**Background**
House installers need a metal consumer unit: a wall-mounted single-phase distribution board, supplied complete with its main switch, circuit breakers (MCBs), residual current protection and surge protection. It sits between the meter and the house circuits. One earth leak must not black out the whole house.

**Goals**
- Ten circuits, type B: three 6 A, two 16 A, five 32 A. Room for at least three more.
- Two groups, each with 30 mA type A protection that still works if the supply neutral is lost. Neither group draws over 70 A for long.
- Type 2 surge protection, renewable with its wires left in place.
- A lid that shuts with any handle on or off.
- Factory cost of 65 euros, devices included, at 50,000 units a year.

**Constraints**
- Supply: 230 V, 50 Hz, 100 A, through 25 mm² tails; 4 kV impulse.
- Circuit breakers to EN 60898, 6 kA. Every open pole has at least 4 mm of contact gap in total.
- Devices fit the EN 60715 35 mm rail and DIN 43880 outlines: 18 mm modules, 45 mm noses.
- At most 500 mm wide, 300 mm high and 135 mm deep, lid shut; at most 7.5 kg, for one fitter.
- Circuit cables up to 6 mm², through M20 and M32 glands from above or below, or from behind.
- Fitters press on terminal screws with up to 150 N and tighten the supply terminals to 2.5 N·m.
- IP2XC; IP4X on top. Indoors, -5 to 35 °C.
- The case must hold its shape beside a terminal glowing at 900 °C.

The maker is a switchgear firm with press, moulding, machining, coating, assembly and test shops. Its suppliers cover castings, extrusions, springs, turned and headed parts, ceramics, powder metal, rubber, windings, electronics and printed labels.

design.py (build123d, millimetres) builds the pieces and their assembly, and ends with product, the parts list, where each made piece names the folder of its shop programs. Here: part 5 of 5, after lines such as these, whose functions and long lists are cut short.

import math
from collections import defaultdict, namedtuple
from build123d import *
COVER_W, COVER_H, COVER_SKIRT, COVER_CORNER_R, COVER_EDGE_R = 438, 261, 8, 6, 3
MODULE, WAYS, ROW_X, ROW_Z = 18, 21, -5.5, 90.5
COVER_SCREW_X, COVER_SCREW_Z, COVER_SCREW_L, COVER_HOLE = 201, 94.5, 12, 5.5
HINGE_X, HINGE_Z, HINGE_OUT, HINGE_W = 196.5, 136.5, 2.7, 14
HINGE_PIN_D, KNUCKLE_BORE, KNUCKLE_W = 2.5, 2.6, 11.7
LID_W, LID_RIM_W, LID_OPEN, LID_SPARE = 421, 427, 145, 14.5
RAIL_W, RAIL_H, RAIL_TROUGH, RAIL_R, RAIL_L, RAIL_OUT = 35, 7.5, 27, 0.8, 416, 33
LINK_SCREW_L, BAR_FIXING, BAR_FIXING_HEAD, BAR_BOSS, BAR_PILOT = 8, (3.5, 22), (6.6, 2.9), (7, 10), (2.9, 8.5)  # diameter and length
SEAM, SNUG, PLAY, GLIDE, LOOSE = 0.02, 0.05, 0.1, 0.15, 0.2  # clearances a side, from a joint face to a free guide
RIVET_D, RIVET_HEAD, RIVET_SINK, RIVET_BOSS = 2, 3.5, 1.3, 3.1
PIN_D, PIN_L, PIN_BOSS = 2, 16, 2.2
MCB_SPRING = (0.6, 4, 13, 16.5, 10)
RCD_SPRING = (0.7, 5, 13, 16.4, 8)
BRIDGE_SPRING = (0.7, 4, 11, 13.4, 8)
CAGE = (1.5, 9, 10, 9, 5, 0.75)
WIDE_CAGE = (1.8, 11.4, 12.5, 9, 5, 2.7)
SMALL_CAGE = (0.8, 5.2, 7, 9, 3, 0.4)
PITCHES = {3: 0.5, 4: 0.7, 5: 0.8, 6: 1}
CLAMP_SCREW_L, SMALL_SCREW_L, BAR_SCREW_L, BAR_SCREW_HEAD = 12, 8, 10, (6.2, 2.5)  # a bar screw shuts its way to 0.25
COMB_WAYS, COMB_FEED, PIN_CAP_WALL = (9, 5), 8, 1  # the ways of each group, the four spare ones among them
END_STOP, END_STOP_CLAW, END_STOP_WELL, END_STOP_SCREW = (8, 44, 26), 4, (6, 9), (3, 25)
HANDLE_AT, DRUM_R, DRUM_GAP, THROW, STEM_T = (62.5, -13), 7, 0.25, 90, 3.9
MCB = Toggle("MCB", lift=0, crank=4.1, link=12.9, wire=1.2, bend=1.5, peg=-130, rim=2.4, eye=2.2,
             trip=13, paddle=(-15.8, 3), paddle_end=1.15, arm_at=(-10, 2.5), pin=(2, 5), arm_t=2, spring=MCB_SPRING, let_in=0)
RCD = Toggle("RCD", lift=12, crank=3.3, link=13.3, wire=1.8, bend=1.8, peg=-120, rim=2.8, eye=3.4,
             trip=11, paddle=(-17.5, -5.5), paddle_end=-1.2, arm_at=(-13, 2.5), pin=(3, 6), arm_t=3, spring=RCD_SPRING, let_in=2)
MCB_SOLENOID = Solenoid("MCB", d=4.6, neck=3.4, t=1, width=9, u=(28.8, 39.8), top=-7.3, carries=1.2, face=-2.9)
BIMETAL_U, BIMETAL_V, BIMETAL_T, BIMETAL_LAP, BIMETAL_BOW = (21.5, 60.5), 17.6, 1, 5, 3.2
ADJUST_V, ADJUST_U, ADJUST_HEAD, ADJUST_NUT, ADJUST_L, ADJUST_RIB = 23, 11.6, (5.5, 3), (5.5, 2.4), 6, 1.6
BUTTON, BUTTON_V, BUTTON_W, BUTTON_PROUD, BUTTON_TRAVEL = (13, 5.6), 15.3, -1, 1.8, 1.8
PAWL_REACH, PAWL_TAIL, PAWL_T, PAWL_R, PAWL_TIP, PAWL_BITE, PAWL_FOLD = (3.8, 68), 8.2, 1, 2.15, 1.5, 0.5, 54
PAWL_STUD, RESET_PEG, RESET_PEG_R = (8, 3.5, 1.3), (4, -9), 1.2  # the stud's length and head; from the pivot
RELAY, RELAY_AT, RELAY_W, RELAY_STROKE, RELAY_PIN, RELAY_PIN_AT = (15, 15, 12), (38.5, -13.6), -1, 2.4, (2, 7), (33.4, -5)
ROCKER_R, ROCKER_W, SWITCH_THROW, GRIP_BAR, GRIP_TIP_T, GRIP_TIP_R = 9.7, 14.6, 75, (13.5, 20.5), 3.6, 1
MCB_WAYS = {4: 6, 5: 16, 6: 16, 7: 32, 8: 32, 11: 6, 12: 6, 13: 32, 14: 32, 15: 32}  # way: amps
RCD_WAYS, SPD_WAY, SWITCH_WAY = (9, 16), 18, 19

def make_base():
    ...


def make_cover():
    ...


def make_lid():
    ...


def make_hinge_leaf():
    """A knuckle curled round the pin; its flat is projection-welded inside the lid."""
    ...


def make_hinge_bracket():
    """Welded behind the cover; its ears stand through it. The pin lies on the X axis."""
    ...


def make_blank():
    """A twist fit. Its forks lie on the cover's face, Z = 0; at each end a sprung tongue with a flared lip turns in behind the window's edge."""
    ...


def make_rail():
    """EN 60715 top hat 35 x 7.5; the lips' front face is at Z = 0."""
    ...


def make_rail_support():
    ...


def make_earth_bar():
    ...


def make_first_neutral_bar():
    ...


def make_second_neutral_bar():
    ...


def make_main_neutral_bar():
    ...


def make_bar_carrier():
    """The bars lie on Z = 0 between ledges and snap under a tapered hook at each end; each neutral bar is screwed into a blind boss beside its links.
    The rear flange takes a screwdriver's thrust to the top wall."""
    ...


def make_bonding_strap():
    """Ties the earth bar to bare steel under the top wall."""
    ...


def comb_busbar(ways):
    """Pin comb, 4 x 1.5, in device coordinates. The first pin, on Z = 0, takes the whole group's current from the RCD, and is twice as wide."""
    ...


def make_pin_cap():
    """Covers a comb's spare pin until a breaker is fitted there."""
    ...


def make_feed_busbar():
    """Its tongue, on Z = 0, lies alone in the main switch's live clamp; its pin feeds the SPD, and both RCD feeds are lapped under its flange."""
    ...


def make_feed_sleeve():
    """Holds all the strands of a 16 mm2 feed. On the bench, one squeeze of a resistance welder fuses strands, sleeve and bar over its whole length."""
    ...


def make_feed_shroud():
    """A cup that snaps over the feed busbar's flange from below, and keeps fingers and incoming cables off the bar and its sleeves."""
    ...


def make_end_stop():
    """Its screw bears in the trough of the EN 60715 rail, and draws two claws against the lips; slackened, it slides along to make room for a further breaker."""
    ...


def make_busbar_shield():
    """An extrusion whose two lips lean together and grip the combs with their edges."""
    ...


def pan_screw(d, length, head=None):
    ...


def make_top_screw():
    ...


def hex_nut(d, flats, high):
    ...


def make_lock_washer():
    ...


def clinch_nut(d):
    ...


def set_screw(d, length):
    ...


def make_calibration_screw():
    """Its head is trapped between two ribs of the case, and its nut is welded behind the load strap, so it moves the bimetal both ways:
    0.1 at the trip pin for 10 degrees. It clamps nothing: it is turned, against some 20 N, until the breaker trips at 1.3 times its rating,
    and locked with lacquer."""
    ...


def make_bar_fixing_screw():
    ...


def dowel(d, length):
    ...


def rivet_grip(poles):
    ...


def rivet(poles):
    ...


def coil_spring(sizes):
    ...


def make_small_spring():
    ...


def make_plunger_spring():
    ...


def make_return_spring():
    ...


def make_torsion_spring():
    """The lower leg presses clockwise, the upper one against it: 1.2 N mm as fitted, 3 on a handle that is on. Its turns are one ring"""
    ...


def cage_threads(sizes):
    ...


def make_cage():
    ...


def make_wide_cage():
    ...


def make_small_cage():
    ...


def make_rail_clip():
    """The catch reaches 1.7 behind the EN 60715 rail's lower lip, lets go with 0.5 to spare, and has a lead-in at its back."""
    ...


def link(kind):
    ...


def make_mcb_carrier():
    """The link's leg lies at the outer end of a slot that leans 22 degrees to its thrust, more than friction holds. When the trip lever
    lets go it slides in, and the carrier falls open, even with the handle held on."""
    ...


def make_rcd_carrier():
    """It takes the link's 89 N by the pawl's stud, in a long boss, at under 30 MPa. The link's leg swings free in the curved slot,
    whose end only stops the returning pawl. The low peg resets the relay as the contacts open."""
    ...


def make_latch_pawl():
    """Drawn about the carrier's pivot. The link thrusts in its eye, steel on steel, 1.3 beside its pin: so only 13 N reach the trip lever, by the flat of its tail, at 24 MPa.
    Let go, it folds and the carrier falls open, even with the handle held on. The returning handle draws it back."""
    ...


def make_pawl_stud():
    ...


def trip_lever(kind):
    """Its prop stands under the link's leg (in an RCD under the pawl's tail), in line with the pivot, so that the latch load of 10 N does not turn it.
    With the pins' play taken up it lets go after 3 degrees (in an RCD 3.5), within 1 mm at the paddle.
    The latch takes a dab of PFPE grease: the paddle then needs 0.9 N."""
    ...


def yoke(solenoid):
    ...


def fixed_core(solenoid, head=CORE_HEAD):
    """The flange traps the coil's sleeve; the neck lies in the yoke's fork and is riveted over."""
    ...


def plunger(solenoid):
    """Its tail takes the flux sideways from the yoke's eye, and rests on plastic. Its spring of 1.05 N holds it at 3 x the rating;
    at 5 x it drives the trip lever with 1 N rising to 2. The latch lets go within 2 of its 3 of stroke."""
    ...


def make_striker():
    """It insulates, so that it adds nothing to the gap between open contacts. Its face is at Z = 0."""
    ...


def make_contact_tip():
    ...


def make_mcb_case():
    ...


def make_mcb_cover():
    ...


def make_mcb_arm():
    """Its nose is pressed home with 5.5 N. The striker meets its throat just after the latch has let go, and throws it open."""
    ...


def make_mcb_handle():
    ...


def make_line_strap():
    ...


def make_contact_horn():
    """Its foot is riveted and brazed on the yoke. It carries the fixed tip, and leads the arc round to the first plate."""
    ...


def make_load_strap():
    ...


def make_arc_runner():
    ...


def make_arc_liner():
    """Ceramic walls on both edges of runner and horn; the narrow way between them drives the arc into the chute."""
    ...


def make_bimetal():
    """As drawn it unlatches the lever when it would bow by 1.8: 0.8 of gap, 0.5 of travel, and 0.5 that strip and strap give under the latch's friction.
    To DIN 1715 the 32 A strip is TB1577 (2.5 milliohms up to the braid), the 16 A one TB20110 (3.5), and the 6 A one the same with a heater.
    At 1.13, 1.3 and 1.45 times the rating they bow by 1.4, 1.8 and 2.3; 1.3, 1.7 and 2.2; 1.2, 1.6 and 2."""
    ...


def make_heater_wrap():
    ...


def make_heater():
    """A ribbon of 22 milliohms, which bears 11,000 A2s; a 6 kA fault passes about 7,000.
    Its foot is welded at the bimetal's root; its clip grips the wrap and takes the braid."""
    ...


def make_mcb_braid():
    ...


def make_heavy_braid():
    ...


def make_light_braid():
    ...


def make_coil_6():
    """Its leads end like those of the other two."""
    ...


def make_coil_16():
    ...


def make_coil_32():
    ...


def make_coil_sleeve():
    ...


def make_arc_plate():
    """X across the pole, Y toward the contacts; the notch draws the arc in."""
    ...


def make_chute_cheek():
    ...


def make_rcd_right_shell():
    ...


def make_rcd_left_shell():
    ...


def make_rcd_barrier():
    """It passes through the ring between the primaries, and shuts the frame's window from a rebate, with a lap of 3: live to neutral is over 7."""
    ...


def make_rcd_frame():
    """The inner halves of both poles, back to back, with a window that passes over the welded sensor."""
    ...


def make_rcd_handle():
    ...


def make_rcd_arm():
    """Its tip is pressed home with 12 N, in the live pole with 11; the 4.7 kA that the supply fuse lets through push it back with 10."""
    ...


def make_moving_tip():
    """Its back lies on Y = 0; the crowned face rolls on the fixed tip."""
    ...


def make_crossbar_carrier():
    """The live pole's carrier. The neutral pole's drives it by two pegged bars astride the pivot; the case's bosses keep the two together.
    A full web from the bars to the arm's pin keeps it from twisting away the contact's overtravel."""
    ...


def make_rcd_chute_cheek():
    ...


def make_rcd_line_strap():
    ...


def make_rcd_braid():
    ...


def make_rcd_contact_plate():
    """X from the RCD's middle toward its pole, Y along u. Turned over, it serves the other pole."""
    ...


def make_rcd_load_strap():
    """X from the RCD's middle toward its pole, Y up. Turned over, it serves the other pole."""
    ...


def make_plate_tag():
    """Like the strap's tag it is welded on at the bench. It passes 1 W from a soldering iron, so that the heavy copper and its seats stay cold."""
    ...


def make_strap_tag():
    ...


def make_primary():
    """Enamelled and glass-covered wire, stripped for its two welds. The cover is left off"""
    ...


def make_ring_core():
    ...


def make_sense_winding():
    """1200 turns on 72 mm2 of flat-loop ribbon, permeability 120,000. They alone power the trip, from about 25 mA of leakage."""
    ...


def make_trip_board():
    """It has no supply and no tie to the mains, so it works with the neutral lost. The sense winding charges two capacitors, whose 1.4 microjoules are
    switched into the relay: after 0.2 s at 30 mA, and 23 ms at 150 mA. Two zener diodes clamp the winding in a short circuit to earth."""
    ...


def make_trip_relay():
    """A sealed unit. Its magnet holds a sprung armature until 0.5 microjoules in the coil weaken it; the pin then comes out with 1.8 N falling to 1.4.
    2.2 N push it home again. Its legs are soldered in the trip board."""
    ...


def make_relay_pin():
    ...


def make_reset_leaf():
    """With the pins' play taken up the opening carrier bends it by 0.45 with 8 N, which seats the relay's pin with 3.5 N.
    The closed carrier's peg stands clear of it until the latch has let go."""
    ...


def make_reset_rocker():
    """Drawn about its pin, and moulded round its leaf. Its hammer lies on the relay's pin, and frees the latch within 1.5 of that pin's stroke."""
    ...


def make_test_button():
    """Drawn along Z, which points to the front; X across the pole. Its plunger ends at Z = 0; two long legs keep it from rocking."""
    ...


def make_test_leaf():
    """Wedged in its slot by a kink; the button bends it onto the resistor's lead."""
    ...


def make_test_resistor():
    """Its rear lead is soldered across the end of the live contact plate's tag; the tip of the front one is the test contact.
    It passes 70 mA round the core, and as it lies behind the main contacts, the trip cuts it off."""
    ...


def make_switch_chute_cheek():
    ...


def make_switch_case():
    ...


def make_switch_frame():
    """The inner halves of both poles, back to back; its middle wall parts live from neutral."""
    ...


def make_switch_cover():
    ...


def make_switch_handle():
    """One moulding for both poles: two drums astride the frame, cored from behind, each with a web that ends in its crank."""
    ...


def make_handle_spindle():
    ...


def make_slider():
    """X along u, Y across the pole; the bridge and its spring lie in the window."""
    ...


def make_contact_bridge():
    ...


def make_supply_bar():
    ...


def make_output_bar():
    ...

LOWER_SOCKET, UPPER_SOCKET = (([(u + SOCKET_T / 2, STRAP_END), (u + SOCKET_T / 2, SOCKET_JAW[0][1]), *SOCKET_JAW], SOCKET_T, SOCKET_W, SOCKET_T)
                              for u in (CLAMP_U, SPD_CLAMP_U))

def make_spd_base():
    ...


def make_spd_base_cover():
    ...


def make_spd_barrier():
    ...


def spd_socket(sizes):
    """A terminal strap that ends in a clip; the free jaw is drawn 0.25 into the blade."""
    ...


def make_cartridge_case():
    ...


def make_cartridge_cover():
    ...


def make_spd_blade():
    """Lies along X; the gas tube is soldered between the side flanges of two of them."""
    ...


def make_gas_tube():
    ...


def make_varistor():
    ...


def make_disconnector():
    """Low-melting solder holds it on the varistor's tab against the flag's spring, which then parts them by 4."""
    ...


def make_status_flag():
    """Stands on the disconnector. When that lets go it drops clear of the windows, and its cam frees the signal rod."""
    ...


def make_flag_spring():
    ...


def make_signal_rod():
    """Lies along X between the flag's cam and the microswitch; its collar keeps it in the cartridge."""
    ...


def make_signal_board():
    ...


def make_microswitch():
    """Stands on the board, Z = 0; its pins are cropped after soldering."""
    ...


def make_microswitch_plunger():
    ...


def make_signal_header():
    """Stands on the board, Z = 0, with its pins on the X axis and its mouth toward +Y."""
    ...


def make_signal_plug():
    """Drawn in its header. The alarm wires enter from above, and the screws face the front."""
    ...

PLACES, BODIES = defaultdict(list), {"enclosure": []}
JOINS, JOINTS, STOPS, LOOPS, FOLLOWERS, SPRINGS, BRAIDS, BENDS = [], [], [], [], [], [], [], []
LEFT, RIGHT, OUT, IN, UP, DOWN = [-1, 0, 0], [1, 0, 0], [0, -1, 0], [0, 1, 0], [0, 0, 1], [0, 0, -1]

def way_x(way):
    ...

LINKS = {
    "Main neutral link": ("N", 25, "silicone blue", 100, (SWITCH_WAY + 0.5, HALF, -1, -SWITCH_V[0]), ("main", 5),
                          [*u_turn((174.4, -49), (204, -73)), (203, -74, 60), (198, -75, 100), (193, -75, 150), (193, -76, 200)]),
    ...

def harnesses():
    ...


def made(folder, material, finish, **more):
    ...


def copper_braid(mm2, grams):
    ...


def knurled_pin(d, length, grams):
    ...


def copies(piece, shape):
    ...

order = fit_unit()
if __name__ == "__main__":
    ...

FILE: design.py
    assembly = Compound(children=[
        *copies("Base", make_base()),  # Base
        *copies("Cover", make_cover()),  # Cover
        *copies("Lid", make_lid()),  # Lid
        *copies("Hinge leaf", make_hinge_leaf()),  # Hinge leaf
        *copies("Hinge bracket", make_hinge_bracket()),  # Hinge bracket
        *copies("Hinge pin", dowel(HINGE_PIN_D, HINGE_W)),  # Hinge pin
        *copies("Blank", make_blank()),  # Blank
        *copies("Cover screw", pan_screw(5, COVER_SCREW_L)),  # Cover screw
        *copies("Clinch nut", clinch_nut(5)),  # Clinch nut
        *copies("Rail nut", clinch_nut(4)),  # Rail nut
        *copies("DIN rail", make_rail()),  # DIN rail
        *copies("Rail support", make_rail_support()),  # Rail support
        *copies("Rail screw", pan_screw(4, 8)),  # Rail screw
        *copies("Top screw", make_top_screw()),  # Top screw
        *copies("Fixing nut", hex_nut(4, 7, 3.2)),  # Fixing nut
        *copies("Lock washer", make_lock_washer()),  # Lock washer
        *copies("Bar carrier", make_bar_carrier()),  # Bar carrier
        *copies("Earth bar", make_earth_bar()),  # Earth bar
        *copies("First neutral bar", make_first_neutral_bar()),  # First neutral bar
        *copies("Second neutral bar", make_second_neutral_bar()),  # Second neutral bar
        *copies("Main neutral bar", make_main_neutral_bar()),  # Main neutral bar
        *copies("Terminal screw", pan_screw(4, BAR_SCREW_L, BAR_SCREW_HEAD)),  # Terminal screw
        *copies("Link screw", set_screw(6, LINK_SCREW_L)),  # Link screw
        *copies("Bar fixing screw", make_bar_fixing_screw()),  # Bar fixing screw
        *copies("Bonding strap", make_bonding_strap()),  # Bonding strap
        *copies("Bonding screw", pan_screw(4, 20)),  # Bonding screw
        *copies("Long comb busbar", comb_busbar(COMB_WAYS[0])),  # Long comb busbar
        *copies("Comb busbar", comb_busbar(COMB_WAYS[1])),  # Comb busbar
        *copies("Pin cap", make_pin_cap()),  # Pin cap
        *copies("Feed busbar", make_feed_busbar()),  # Feed busbar
        *copies("Feed sleeve", make_feed_sleeve()),  # Feed sleeve
        *copies("Feed shroud", make_feed_shroud()),  # Feed shroud
        *copies("End stop", make_end_stop()),  # End stop
        *copies("End stop screw", pan_screw(*END_STOP_SCREW)),  # End stop screw
        *copies("Busbar shield", make_busbar_shield()),  # Busbar shield
        *copies("Cage", make_cage()),  # Cage
        *copies("Wide cage", make_wide_cage()),  # Wide cage
        *copies("Small cage", make_small_cage()),  # Small cage
        *copies("Clamp screw", pan_screw(5, CLAMP_SCREW_L)),  # Clamp screw
        *copies("Small clamp screw", pan_screw(3, SMALL_SCREW_L)),  # Small clamp screw
        *copies("Case rivet", rivet(1)),  # Case rivet
        *copies("Long rivet", rivet(2)),  # Long rivet
        *copies("Pivot pin", dowel(PIN_D, PIN_L)),  # Pivot pin
        *copies("MCB arm pin", dowel(*MCB.pin)),  # MCB arm pin
        *copies("RCD arm pin", dowel(*RCD.pin)),  # RCD arm pin
        *copies("Rail clip", make_rail_clip()),  # Rail clip
        *copies("Link", link(MCB)),  # Link
        *copies("Heavy link", link(RCD)),  # Heavy link
        *copies("MCB carrier", make_mcb_carrier()),  # MCB carrier
        *copies("RCD carrier", make_rcd_carrier()),  # RCD carrier
        *copies("Latch pawl", make_latch_pawl()),  # Latch pawl
        *copies("Pawl stud", make_pawl_stud()),  # Pawl stud
        *copies("MCB arm", make_mcb_arm()),  # MCB arm
        *copies("RCD arm", make_rcd_arm()),  # RCD arm
        *copies("Moving tip", make_moving_tip()),  # Moving tip
        *copies("Contact tip", make_contact_tip()),  # Contact tip
        *copies("MCB spring", coil_spring(MCB_SPRING)),  # MCB spring
        *copies("RCD spring", coil_spring(RCD_SPRING)),  # RCD spring
        *copies("Bridge spring", coil_spring(BRIDGE_SPRING)),  # Bridge spring
        *copies("Small spring", make_small_spring()),  # Small spring
        *copies("Plunger spring", make_plunger_spring()),  # Plunger spring
        *copies("Return spring", make_return_spring()),  # Return spring
        *copies("Torsion spring", make_torsion_spring()),  # Torsion spring
        *copies("MCB case", make_mcb_case()),  # MCB case
        *copies("MCB cover", make_mcb_cover()),  # MCB cover
        *copies("MCB handle", make_mcb_handle()),  # MCB handle
        *copies("MCB trip lever", trip_lever(MCB)),  # MCB trip lever
        *copies("Line strap", make_line_strap()),  # Line strap
        *copies("Contact horn", make_contact_horn()),  # Contact horn
        *copies("Load strap", make_load_strap()),  # Load strap
        *copies("Arc runner", make_arc_runner()),  # Arc runner
        *copies("Arc liner", make_arc_liner()),  # Arc liner
        *copies("Bimetal", make_bimetal()),  # Bimetal
        *copies("Bimetal B32", make_bimetal()),  # Bimetal B32
        *copies("Heater wrap", make_heater_wrap()),  # Heater wrap
        *copies("Heater", make_heater()),  # Heater
        *copies("MCB braid", make_mcb_braid()),  # MCB braid
        *copies("Heavy braid", make_heavy_braid()),  # Heavy braid
        *copies("Light braid", make_light_braid()),  # Light braid
        *copies("MCB yoke", yoke(MCB_SOLENOID)),  # MCB yoke
        *copies("Coil B6", make_coil_6()),  # Coil B6
        *copies("Coil B16", make_coil_16()),  # Coil B16
        *copies("Coil B32", make_coil_32()),  # Coil B32
        *copies("Coil sleeve", make_coil_sleeve()),  # Coil sleeve
        *copies("MCB core", fixed_core(MCB_SOLENOID)),  # MCB core
        *copies("MCB plunger", plunger(MCB_SOLENOID)),  # MCB plunger
        *copies("Striker", make_striker()),  # Striker
        *copies("Calibration nut", hex_nut(3, *ADJUST_NUT)),  # Calibration nut
        *copies("Calibration screw", make_calibration_screw()),  # Calibration screw
        *copies("Arc plate", make_arc_plate()),  # Arc plate
        *copies("Chute cheek", make_chute_cheek()),  # Chute cheek
        *copies("RCD right shell", make_rcd_right_shell()),  # RCD right shell
        *copies("RCD frame", make_rcd_frame()),  # RCD frame
        *copies("RCD left shell", make_rcd_left_shell()),  # RCD left shell
        *copies("RCD handle", make_rcd_handle()),  # RCD handle
        *copies("RCD trip lever", trip_lever(RCD)),  # RCD trip lever
        *copies("Crossbar carrier", make_crossbar_carrier()),  # Crossbar carrier
        *copies("RCD chute cheek", make_rcd_chute_cheek()),  # RCD chute cheek
        *copies("RCD line strap", make_rcd_line_strap()),  # RCD line strap
        *copies("RCD braid", make_rcd_braid()),  # RCD braid
        *copies("RCD contact plate", make_rcd_contact_plate()),  # RCD contact plate
        *copies("RCD load strap", make_rcd_load_strap()),  # RCD load strap
        *copies("Primary", make_primary()),  # Primary
        *copies("Ring core", make_ring_core()),  # Ring core
        *copies("Sense winding", make_sense_winding()),  # Sense winding
        *copies("RCD barrier", make_rcd_barrier()),  # RCD barrier
        *copies("Plate tag", make_plate_tag()),  # Plate tag
        *copies("Strap tag", make_strap_tag()),  # Strap tag
        *copies("Trip relay", make_trip_relay()),  # Trip relay
        *copies("Relay pin", make_relay_pin()),  # Relay pin
        *copies("Reset rocker", make_reset_rocker()),  # Reset rocker
        *copies("Reset leaf", make_reset_leaf()),  # Reset leaf
        *copies("Trip board", make_trip_board()),  # Trip board
        *copies("Test button", make_test_button()),  # Test button
        *copies("Test leaf", make_test_leaf()),  # Test leaf
        *copies("Test resistor", make_test_resistor()),  # Test resistor
        *copies("Switch case", make_switch_case()),  # Switch case
        *copies("Switch frame", make_switch_frame()),  # Switch frame
        *copies("Switch cover", make_switch_cover()),  # Switch cover
        *copies("Switch chute cheek", make_switch_chute_cheek()),  # Switch chute cheek
        *copies("Switch handle", make_switch_handle()),  # Switch handle
        *copies("Handle spindle", make_handle_spindle()),  # Handle spindle
        *copies("Slider", make_slider()),  # Slider
        *copies("Contact bridge", make_contact_bridge()),  # Contact bridge
        *copies("Supply bar", make_supply_bar()),  # Supply bar
        *copies("Output bar", make_output_bar()),  # Output bar
        *copies("SPD base", make_spd_base()),  # SPD base
        *copies("SPD base cover", make_spd_base_cover()),  # SPD base cover
        *copies("SPD barrier", make_spd_barrier()),  # SPD barrier
        *copies("Lower socket", spd_socket(LOWER_SOCKET)),  # Lower socket
        *copies("Upper socket", spd_socket(UPPER_SOCKET)),  # Upper socket
        *copies("Cartridge case", make_cartridge_case()),  # Cartridge case
        *copies("Cartridge cover", make_cartridge_cover()),  # Cartridge cover
        *copies("SPD blade", make_spd_blade()),  # SPD blade
        *copies("Gas tube", make_gas_tube()),  # Gas tube
        *copies("Varistor", make_varistor()),  # Varistor
        *copies("Disconnector", make_disconnector()),  # Disconnector
        *copies("Status flag", make_status_flag()),  # Status flag
        *copies("Flag spring", make_flag_spring()),  # Flag spring
        *copies("Signal rod", make_signal_rod()),  # Signal rod
        *copies("Signal board", make_signal_board()),  # Signal board
        *copies("Microswitch", make_microswitch()),  # Microswitch
        *copies("Microswitch plunger", make_microswitch_plunger()),  # Microswitch plunger
        *copies("Signal header", make_signal_header()),  # Signal header
        *copies("Signal plug", make_signal_plug()),  # Signal plug
    ])

    COPPER, CASE = "copper ETP", "PA6-GF30 V0"
    POWDER, GREY, IVORY, TAN, BLACK, RED = "#dfdcd0 paint", "#bcb9b3 plastic", "#ebe5d2 plastic", "#b39c68 plastic", "#232323 plastic", "#8e1f2c plastic"
    microswitch = "subminiature microswitch 12.8 x 6.5 x 5.8, 3 A 125 V, PCB, pins cropped"
    relay = "sealed polarised trip relay for RCDs, 15 x 15 x 12, 150 uVA, 500 ohm, PCB legs"
    pluggable = "pluggable screw terminal 3.81, 3 poles, 160 V 8 A, with angled header"
    breakers = [f"MCB {n + 1} handle" for n in range(len(MCB_WAYS))]
    latched = {f"RCD {n + 1} {joint}": angle for n in range(len(RCD_WAYS)) for joint, angle in (("handle", THROW), ("pawl", 0))}
    product = {
        "name": "Steel split-load consumer unit, 21 modules",
        "yearly": 50000,
        "pieces": {
            "Base": made("base", "steel DC01", POWDER),
            "Cover": made("cover", "steel DC01", POWDER),
            "Lid": made("lid", "steel DC01", POWDER),
            "Hinge leaf": made("hinge_leaf", "structural steel S355", "blackened steel"),
            "Hinge bracket": made("hinge_bracket", "structural steel S355", "blackened steel"),
            "Hinge pin": {"bought": f"ISO2338 {HINGE_PIN_D}x{HINGE_W}"},
            "Blank": made("blank", "steel C45", "zinc steel", flexible=True),
            "Cover screw": {"bought": f"ISO7045 M5x{COVER_SCREW_L}", "finish": "chrome"},
            "Clinch nut": {"bought": "CLINCH M5"},
            "DIN rail": made("rail", "steel DC01", POWDER),
            "Rail support": made("rail_support", "steel DC01", POWDER),
            "Rail nut": {"bought": "CLINCH M4"},
            "Rail screw": {"bought": "ISO7045 M4x8"},
            "Top screw": {"bought": "ISO7380 M4x8", "finish": "zinc steel"},
            "Fixing nut": {"bought": "ISO4032 M4"},
            "Lock washer": {"bought": "serrated lock washer DIN 6798 A 4.3", "finish": "zinc steel", "material": "spring steel", "grams": 0.14},
            "Bar carrier": made("bar_carrier", "PC V0", IVORY),
            "Earth bar": made("earth_bar", "brass C360", "brass"),
            "First neutral bar": made("first_neutral_bar", "brass C360", "brass"),
            "Second neutral bar": made("second_neutral_bar", "brass C360", "brass"),
            "Main neutral bar": made("main_neutral_bar", "brass C360", "brass"),
            "Terminal screw": {"bought": f"terminal screw M4x{BAR_SCREW_L}, small head, cross recess",
                               "finish": "zinc steel", "material": "cold-heading steel C10C", "grams": 1.2,
                               "threads": [{"male": True, "d": 4, "pitch": 0.7, "from": [0, 0, 0], "to": [0, 0, -BAR_SCREW_L]}]},
            "Link screw": {"bought": f"ISO4026 M6x{LINK_SCREW_L}", "finish": "zinc steel"},
            "Bar fixing screw": {"bought": f"TAPPING {BAR_FIXING[0]}x{BAR_FIXING[1]}"},
            "Bonding strap": made("bonding_strap", "brass C260", "brass"),
            "Bonding screw": {"bought": "ISO7045 M4x20"},
            "Long comb busbar": made("long_comb_busbar", COPPER, "copper"),
            "Comb busbar": made("comb_busbar", COPPER, "copper"),
            "Pin cap": {"bought": "push-on insulating cap for a 4 x 1.5 comb pin", "material": "PVC", "finish": "yellow plastic", "grams": 0.3},
            "Feed busbar": made("feed_busbar", COPPER, "copper"),
            "Feed sleeve": made("feed_sleeve", COPPER, "copper"),
            "Feed shroud": made("feed_shroud", "PC V0", "white plastic"),
            "End stop": {"bought": "screw-on end stop for 35 mm top-hat rail, 8 wide", "material": "pa66", "finish": GREY, "grams": 9,
                         "threads": [{"male": False, "d": 3, "pitch": PITCHES[3], "from": [PLAY, 0, 0], "to": [END_STOP[2] - END_STOP_WELL[1], 0, 0]}]},
            "End stop screw": {"bought": f"ISO7045 M3x{END_STOP_SCREW[1]}"},
            "Busbar shield": made("busbar_shield", "PC-ABS V0", "white plastic", flexible=True),
            "Cage": made("cage", "steel DC01", "zinc steel", threads=cage_threads(CAGE)),
            "Wide cage": made("wide_cage", "steel C45", "zinc steel", threads=cage_threads(WIDE_CAGE)),
            "Small cage": made("small_cage", "steel DC01", "zinc steel", threads=cage_threads(SMALL_CAGE)),
            "Clamp screw": {"bought": f"ISO7045 M5x{CLAMP_SCREW_L}"},
            "Small clamp screw": {"bought": f"ISO7045 M3x{SMALL_SCREW_L}"},
            "Case rivet": {"bought": f"RIVET {RIVET_D}x{rivet_grip(1):g}"},
            "Long rivet": {"bought": f"RIVET {RIVET_D}x{rivet_grip(2):g}"},
            "Pivot pin": {"bought": f"ISO2338 {PIN_D}x{PIN_L}"},
            "MCB arm pin": knurled_pin(*MCB.pin, 0.12),
            "RCD arm pin": knurled_pin(*RCD.pin, 0.33),
            "Rail clip": made("rail_clip", "acetal (POM)", BLACK),
            "Link": made("link", "stainless spring steel 301", "stainless steel"),
            "Heavy link": made("heavy_link", "stainless spring steel 301", "stainless steel"),
            "MCB carrier": made("mcb_carrier", "PBT-GF30 V0", TAN),
            "RCD carrier": made("rcd_carrier", "PBT-GF30 V0", TAN),
            "Latch pawl": made("latch_pawl", "spring steel", "steel"),
            "Pawl stud": {"bought": f"round-head grooved pin ISO 8746 {PIN_D}x{PAWL_STUD[0]}", "finish": "steel", "material": "steel C45", "grams": 0.27},
            "MCB arm": made("mcb_arm", COPPER, "silver"),
            "RCD arm": made("rcd_arm", COPPER, "silver"),
            "Moving tip": made("moving_tip", "silver contact AgSnO2", "silver"),
            "Contact tip": made("contact_tip", "silver contact AgSnO2", "silver"),
            "MCB spring": made("mcb_spring", "spring steel", "steel"),
            "RCD spring": made("rcd_spring", "spring steel", "steel"),
            "Bridge spring": made("bridge_spring", "spring steel", "steel"),
            "Small spring": made("small_spring", "spring steel", "steel"),
            "Plunger spring": made("plunger_spring", "spring steel", "steel"),
            "Return spring": made("return_spring", "spring steel", "steel"),
            "Torsion spring": made("torsion_spring", "spring steel", "steel"),
            "MCB case": made("mcb_case", CASE, GREY),
            "MCB cover": made("mcb_cover", CASE, GREY),
            "MCB handle": made("mcb_handle", CASE, "#3d454d plastic"),
            "MCB trip lever": made("mcb_trip_lever", "PBT-GF30 V0", IVORY),
            "Line strap": made("line_strap", COPPER, "copper"),
            "Contact horn": made("contact_horn", COPPER, "copper"),
            "Load strap": made("load_strap", COPPER, "copper"),
            "Arc runner": made("arc_runner", "steel DC01", "copper"),
            "Arc liner": made("arc_liner", "ceramic steatite", "white ceramic"),
            "Bimetal": made("bimetal", "bimetal strip steel", "steel"),
            "Bimetal B32": made("bimetal_32", "bimetal strip steel", "steel"),
            "Heater wrap": made("heater_wrap", "insulation winding", "white fabric"),  # glass tape
            "Heater": made("heater", "kanthal FeCrAl", "steel"),
            "MCB braid": copper_braid(4, 1.4),
            "Heavy braid": copper_braid(6, 2.1),
            "Light braid": copper_braid(1.5, 0.5),
            "MCB yoke": made("mcb_yoke", "steel DC01", "copper"),
            # The wire of the three coils comes enamelled
            "Coil B6": made("coil_6", "copper winding", "copper"),
            "Coil B16": made("coil_16", COPPER, "copper"),
            "Coil B32": made("coil_32", COPPER, "copper"),
            "Coil sleeve": made("coil_sleeve", "PBT-GF30 V0", IVORY),
            "MCB core": made("mcb_core", "cold-heading steel C10C", "zinc steel"),
            "MCB plunger": made("mcb_plunger", "cold-heading steel C10C", "zinc steel"),
            "Striker": made("striker", "PBT-GF30 V0", IVORY),
            "Calibration nut": {"bought": "ISO4032 M3", "finish": "copper"},
            "Calibration screw": {"bought": f"ISO4762 M3x{ADJUST_L}"},
            "Arc plate": made("arc_plate", "steel DC01", "zinc steel"),
            "Chute cheek": made("chute_cheek", CASE, IVORY),
            "RCD right shell": made("rcd_right_shell", CASE, GREY),
            "RCD frame": made("rcd_frame", CASE, GREY),
            "RCD left shell": made("rcd_left_shell", CASE, GREY),
            "RCD handle": made("rcd_handle", CASE, BLACK),
            "RCD trip lever": made("rcd_trip_lever", "PBT-GF30 V0", IVORY),
            "Crossbar carrier": made("crossbar_carrier", "PBT-GF30 V0", TAN),
            "RCD chute cheek": made("rcd_chute_cheek", CASE, IVORY),
            "RCD line strap": made("rcd_line_strap", COPPER, "copper"),
            "RCD braid": copper_braid(16, 4.3),
            "RCD contact plate": made("rcd_contact_plate", COPPER, "copper"),
            "RCD load strap": made("rcd_load_strap", COPPER, "copper"),
            "Primary": made("primary", COPPER, "copper"),
            "Ring core": made("ring_core", "nanocrystalline iron ribbon", "steel"),
            "Sense winding": made("sense_winding", "copper winding", "copper"),
            "RCD barrier": made("rcd_barrier", CASE, GREY),
            "Plate tag": made("plate_tag", "nickel silver", "nickel"),
            "Strap tag": made("strap_tag", "nickel silver", "nickel"),
            "Trip relay": {"bought": relay, "material": "pbt", "finish": "black plastic", "grams": 7},
            "Relay pin": {"bought": relay, "material": "pbt", "finish": "white plastic", "grams": 0.03},
            "Reset rocker": made("reset_rocker", "PBT-GF30 V0", IVORY),
            "Reset leaf": made("reset_leaf", "stainless spring steel 301", "stainless steel", flexible=True),
            "Trip board": made("trip_board", "FR4", "green plastic"),
            "Test button": made("test_button", CASE, BLACK),
            "Test leaf": made("test_leaf", "phosphor bronze", "bronze", flexible=True),
            "Test resistor": {"bought": "metal oxide resistor 3k3 2 W, leads formed", "finish": "#7f9aa8 paint", "material": "ceramic", "grams": 0.7},
            "Switch case": made("switch_case", CASE, GREY),
            "Switch frame": made("switch_frame", CASE, GREY),
            "Switch cover": made("switch_cover", CASE, GREY),
            "Switch chute cheek": made("switch_chute_cheek", CASE, IVORY),
            "Switch handle": made("switch_handle", CASE, RED),
            "Handle spindle": made("handle_spindle", "stainless steel 304", "stainless steel"),
            "Slider": made("slider", "PBT-GF30 V0", TAN),
            "Contact bridge": made("contact_bridge", COPPER, "copper"),

            "Supply bar": made("supply_bar", COPPER, "copper"),
            "Output bar": made("output_bar", COPPER, "copper"),
            "SPD base": made("spd_base", CASE, GREY),
            "SPD base cover": made("spd_base_cover", CASE, GREY),
            "SPD barrier": made("spd_barrier", CASE, GREY),
            "Lower socket": made("lower_socket", "brass C260", "tin", flexible=True),
            "Upper socket": made("upper_socket", "brass C260", "tin", flexible=True),
            "Cartridge case": made("cartridge_case", CASE, GREY),
            "Cartridge cover": made("cartridge_cover", CASE, GREY),
            "SPD blade": made("spd_blade", "brass C260", "tin"),
            "Gas tube": {"bought": "gas discharge tube 255 V 40 kA, disc", "finish": "white ceramic", "material": "ceramic", "grams": 2},
            "Varistor": {"bought": "varistor 34 mm square 275 V 40 kA, with tabs", "finish": "#1f5fae paint", "material": "ceramic", "grams": 22},
            "Disconnector": made("disconnector", "phosphor bronze", "tin", flexible=True),
            "Status flag": made("status_flag", CASE, "#3f8a45 plastic"),
            "Flag spring": made("flag_spring", "spring steel", "steel"),
            "Signal rod": made("signal_rod", "PBT-GF30 V0", IVORY),
            "Signal board": made("signal_board", "FR4", "green plastic"),
            "Microswitch": {"bought": microswitch, "material": "pbt", "finish": "black plastic", "grams": 0.52},
            "Microswitch plunger": {"bought": microswitch, "material": "pbt", "finish": "red plastic", "grams": 0.01},
            "Signal header": {"bought": pluggable, "material": "pa66", "finish": "green plastic", "grams": 0.9},
            "Signal plug": {"bought": pluggable, "material": "pa66", "finish": "green plastic", "grams": 2.2},
        },
        "bodies": BODIES,
        "joins": JOINS,
        "joints": JOINTS,
        "stops": STOPS,
        "loops": LOOPS,
        "followers": FOLLOWERS,
        "springs": SPRINGS,
        "bends": BENDS,
        "slings": BRAIDS,
        "harnesses": harnesses(),
        "order": order,
        "show": [
            {"move": {"main switch": SWITCH_THROW}, "seconds": 0.6},
            {"move": latched, "seconds": 0.6},
            {"move": dict.fromkeys(breakers, THROW), "seconds": 0.6},
            {"move": {"RCD 1 test": BUTTON_TRAVEL, "RCD 1 relay": RELAY_STROKE}, "seconds": 0.3},
            {"move": {"RCD 1 handle": THROW, "RCD 1 pawl": -PAWL_FOLD, "RCD 1 relay": 0}, "seconds": 0.2},
            {"move": {"RCD 1 handle": 0, "RCD 1 test": 0, "RCD 1 pawl": 0}, "seconds": 0.3},
            {"move": {"MCB 2 bimetal": -BIMETAL_BOW}, "seconds": 0.4},
            {"move": {"MCB 2 handle": 0, "MCB 2 bimetal": 0}, "seconds": 0.3},
            {"move": {"RCD 1 handle": THROW, "RCD 1 pawl": 0, "MCB 2 handle": THROW}, "seconds": 0.6},
            {"move": {"lid": -LID_OPEN}, "seconds": 1.4},
            {"move": {"lid": 0}, "seconds": 1.2},
        ],
        "stands": False,
        "mounted": ["Base-1"],
        "spec": {
            "size": [COVER_W, None, COVER_H],  # 121 deep with the lid shut
            "grams": 6300,
            "volts": 230, "amps": 100, "hz": 50, "ka": 6, "bil_kv": 4, "watts_lost": 40, "cooling": "AN", "ip": "IP2XC",
            "hot": {f"Heater-{n}": 100 for n in range(1, len(PLACES["Heater"]) + 1)},  # at their rated current
            "mates": [["DIN rail-1", "DIN rail"], ["MCB case-1", "DIN foot"], ["RCD frame-1", "DIN foot", [way_x(RCD_WAYS[0] + 1), -RAIL_OUT, ROW_Z], OUT],
                      ["Switch case-1", "DIN foot"], ["SPD base-1", "DIN foot"],
                      ["Long comb busbar-1", "comb"], ["Comb busbar-1", "comb"], ["MCB case-1", "comb terminal"]],
            "swap": {"pull": OUT, "grip": "MCB case-1", "release": "MCB 1 clip", "live": False, "tools": True},  # once its comb is drawn
        },
    }
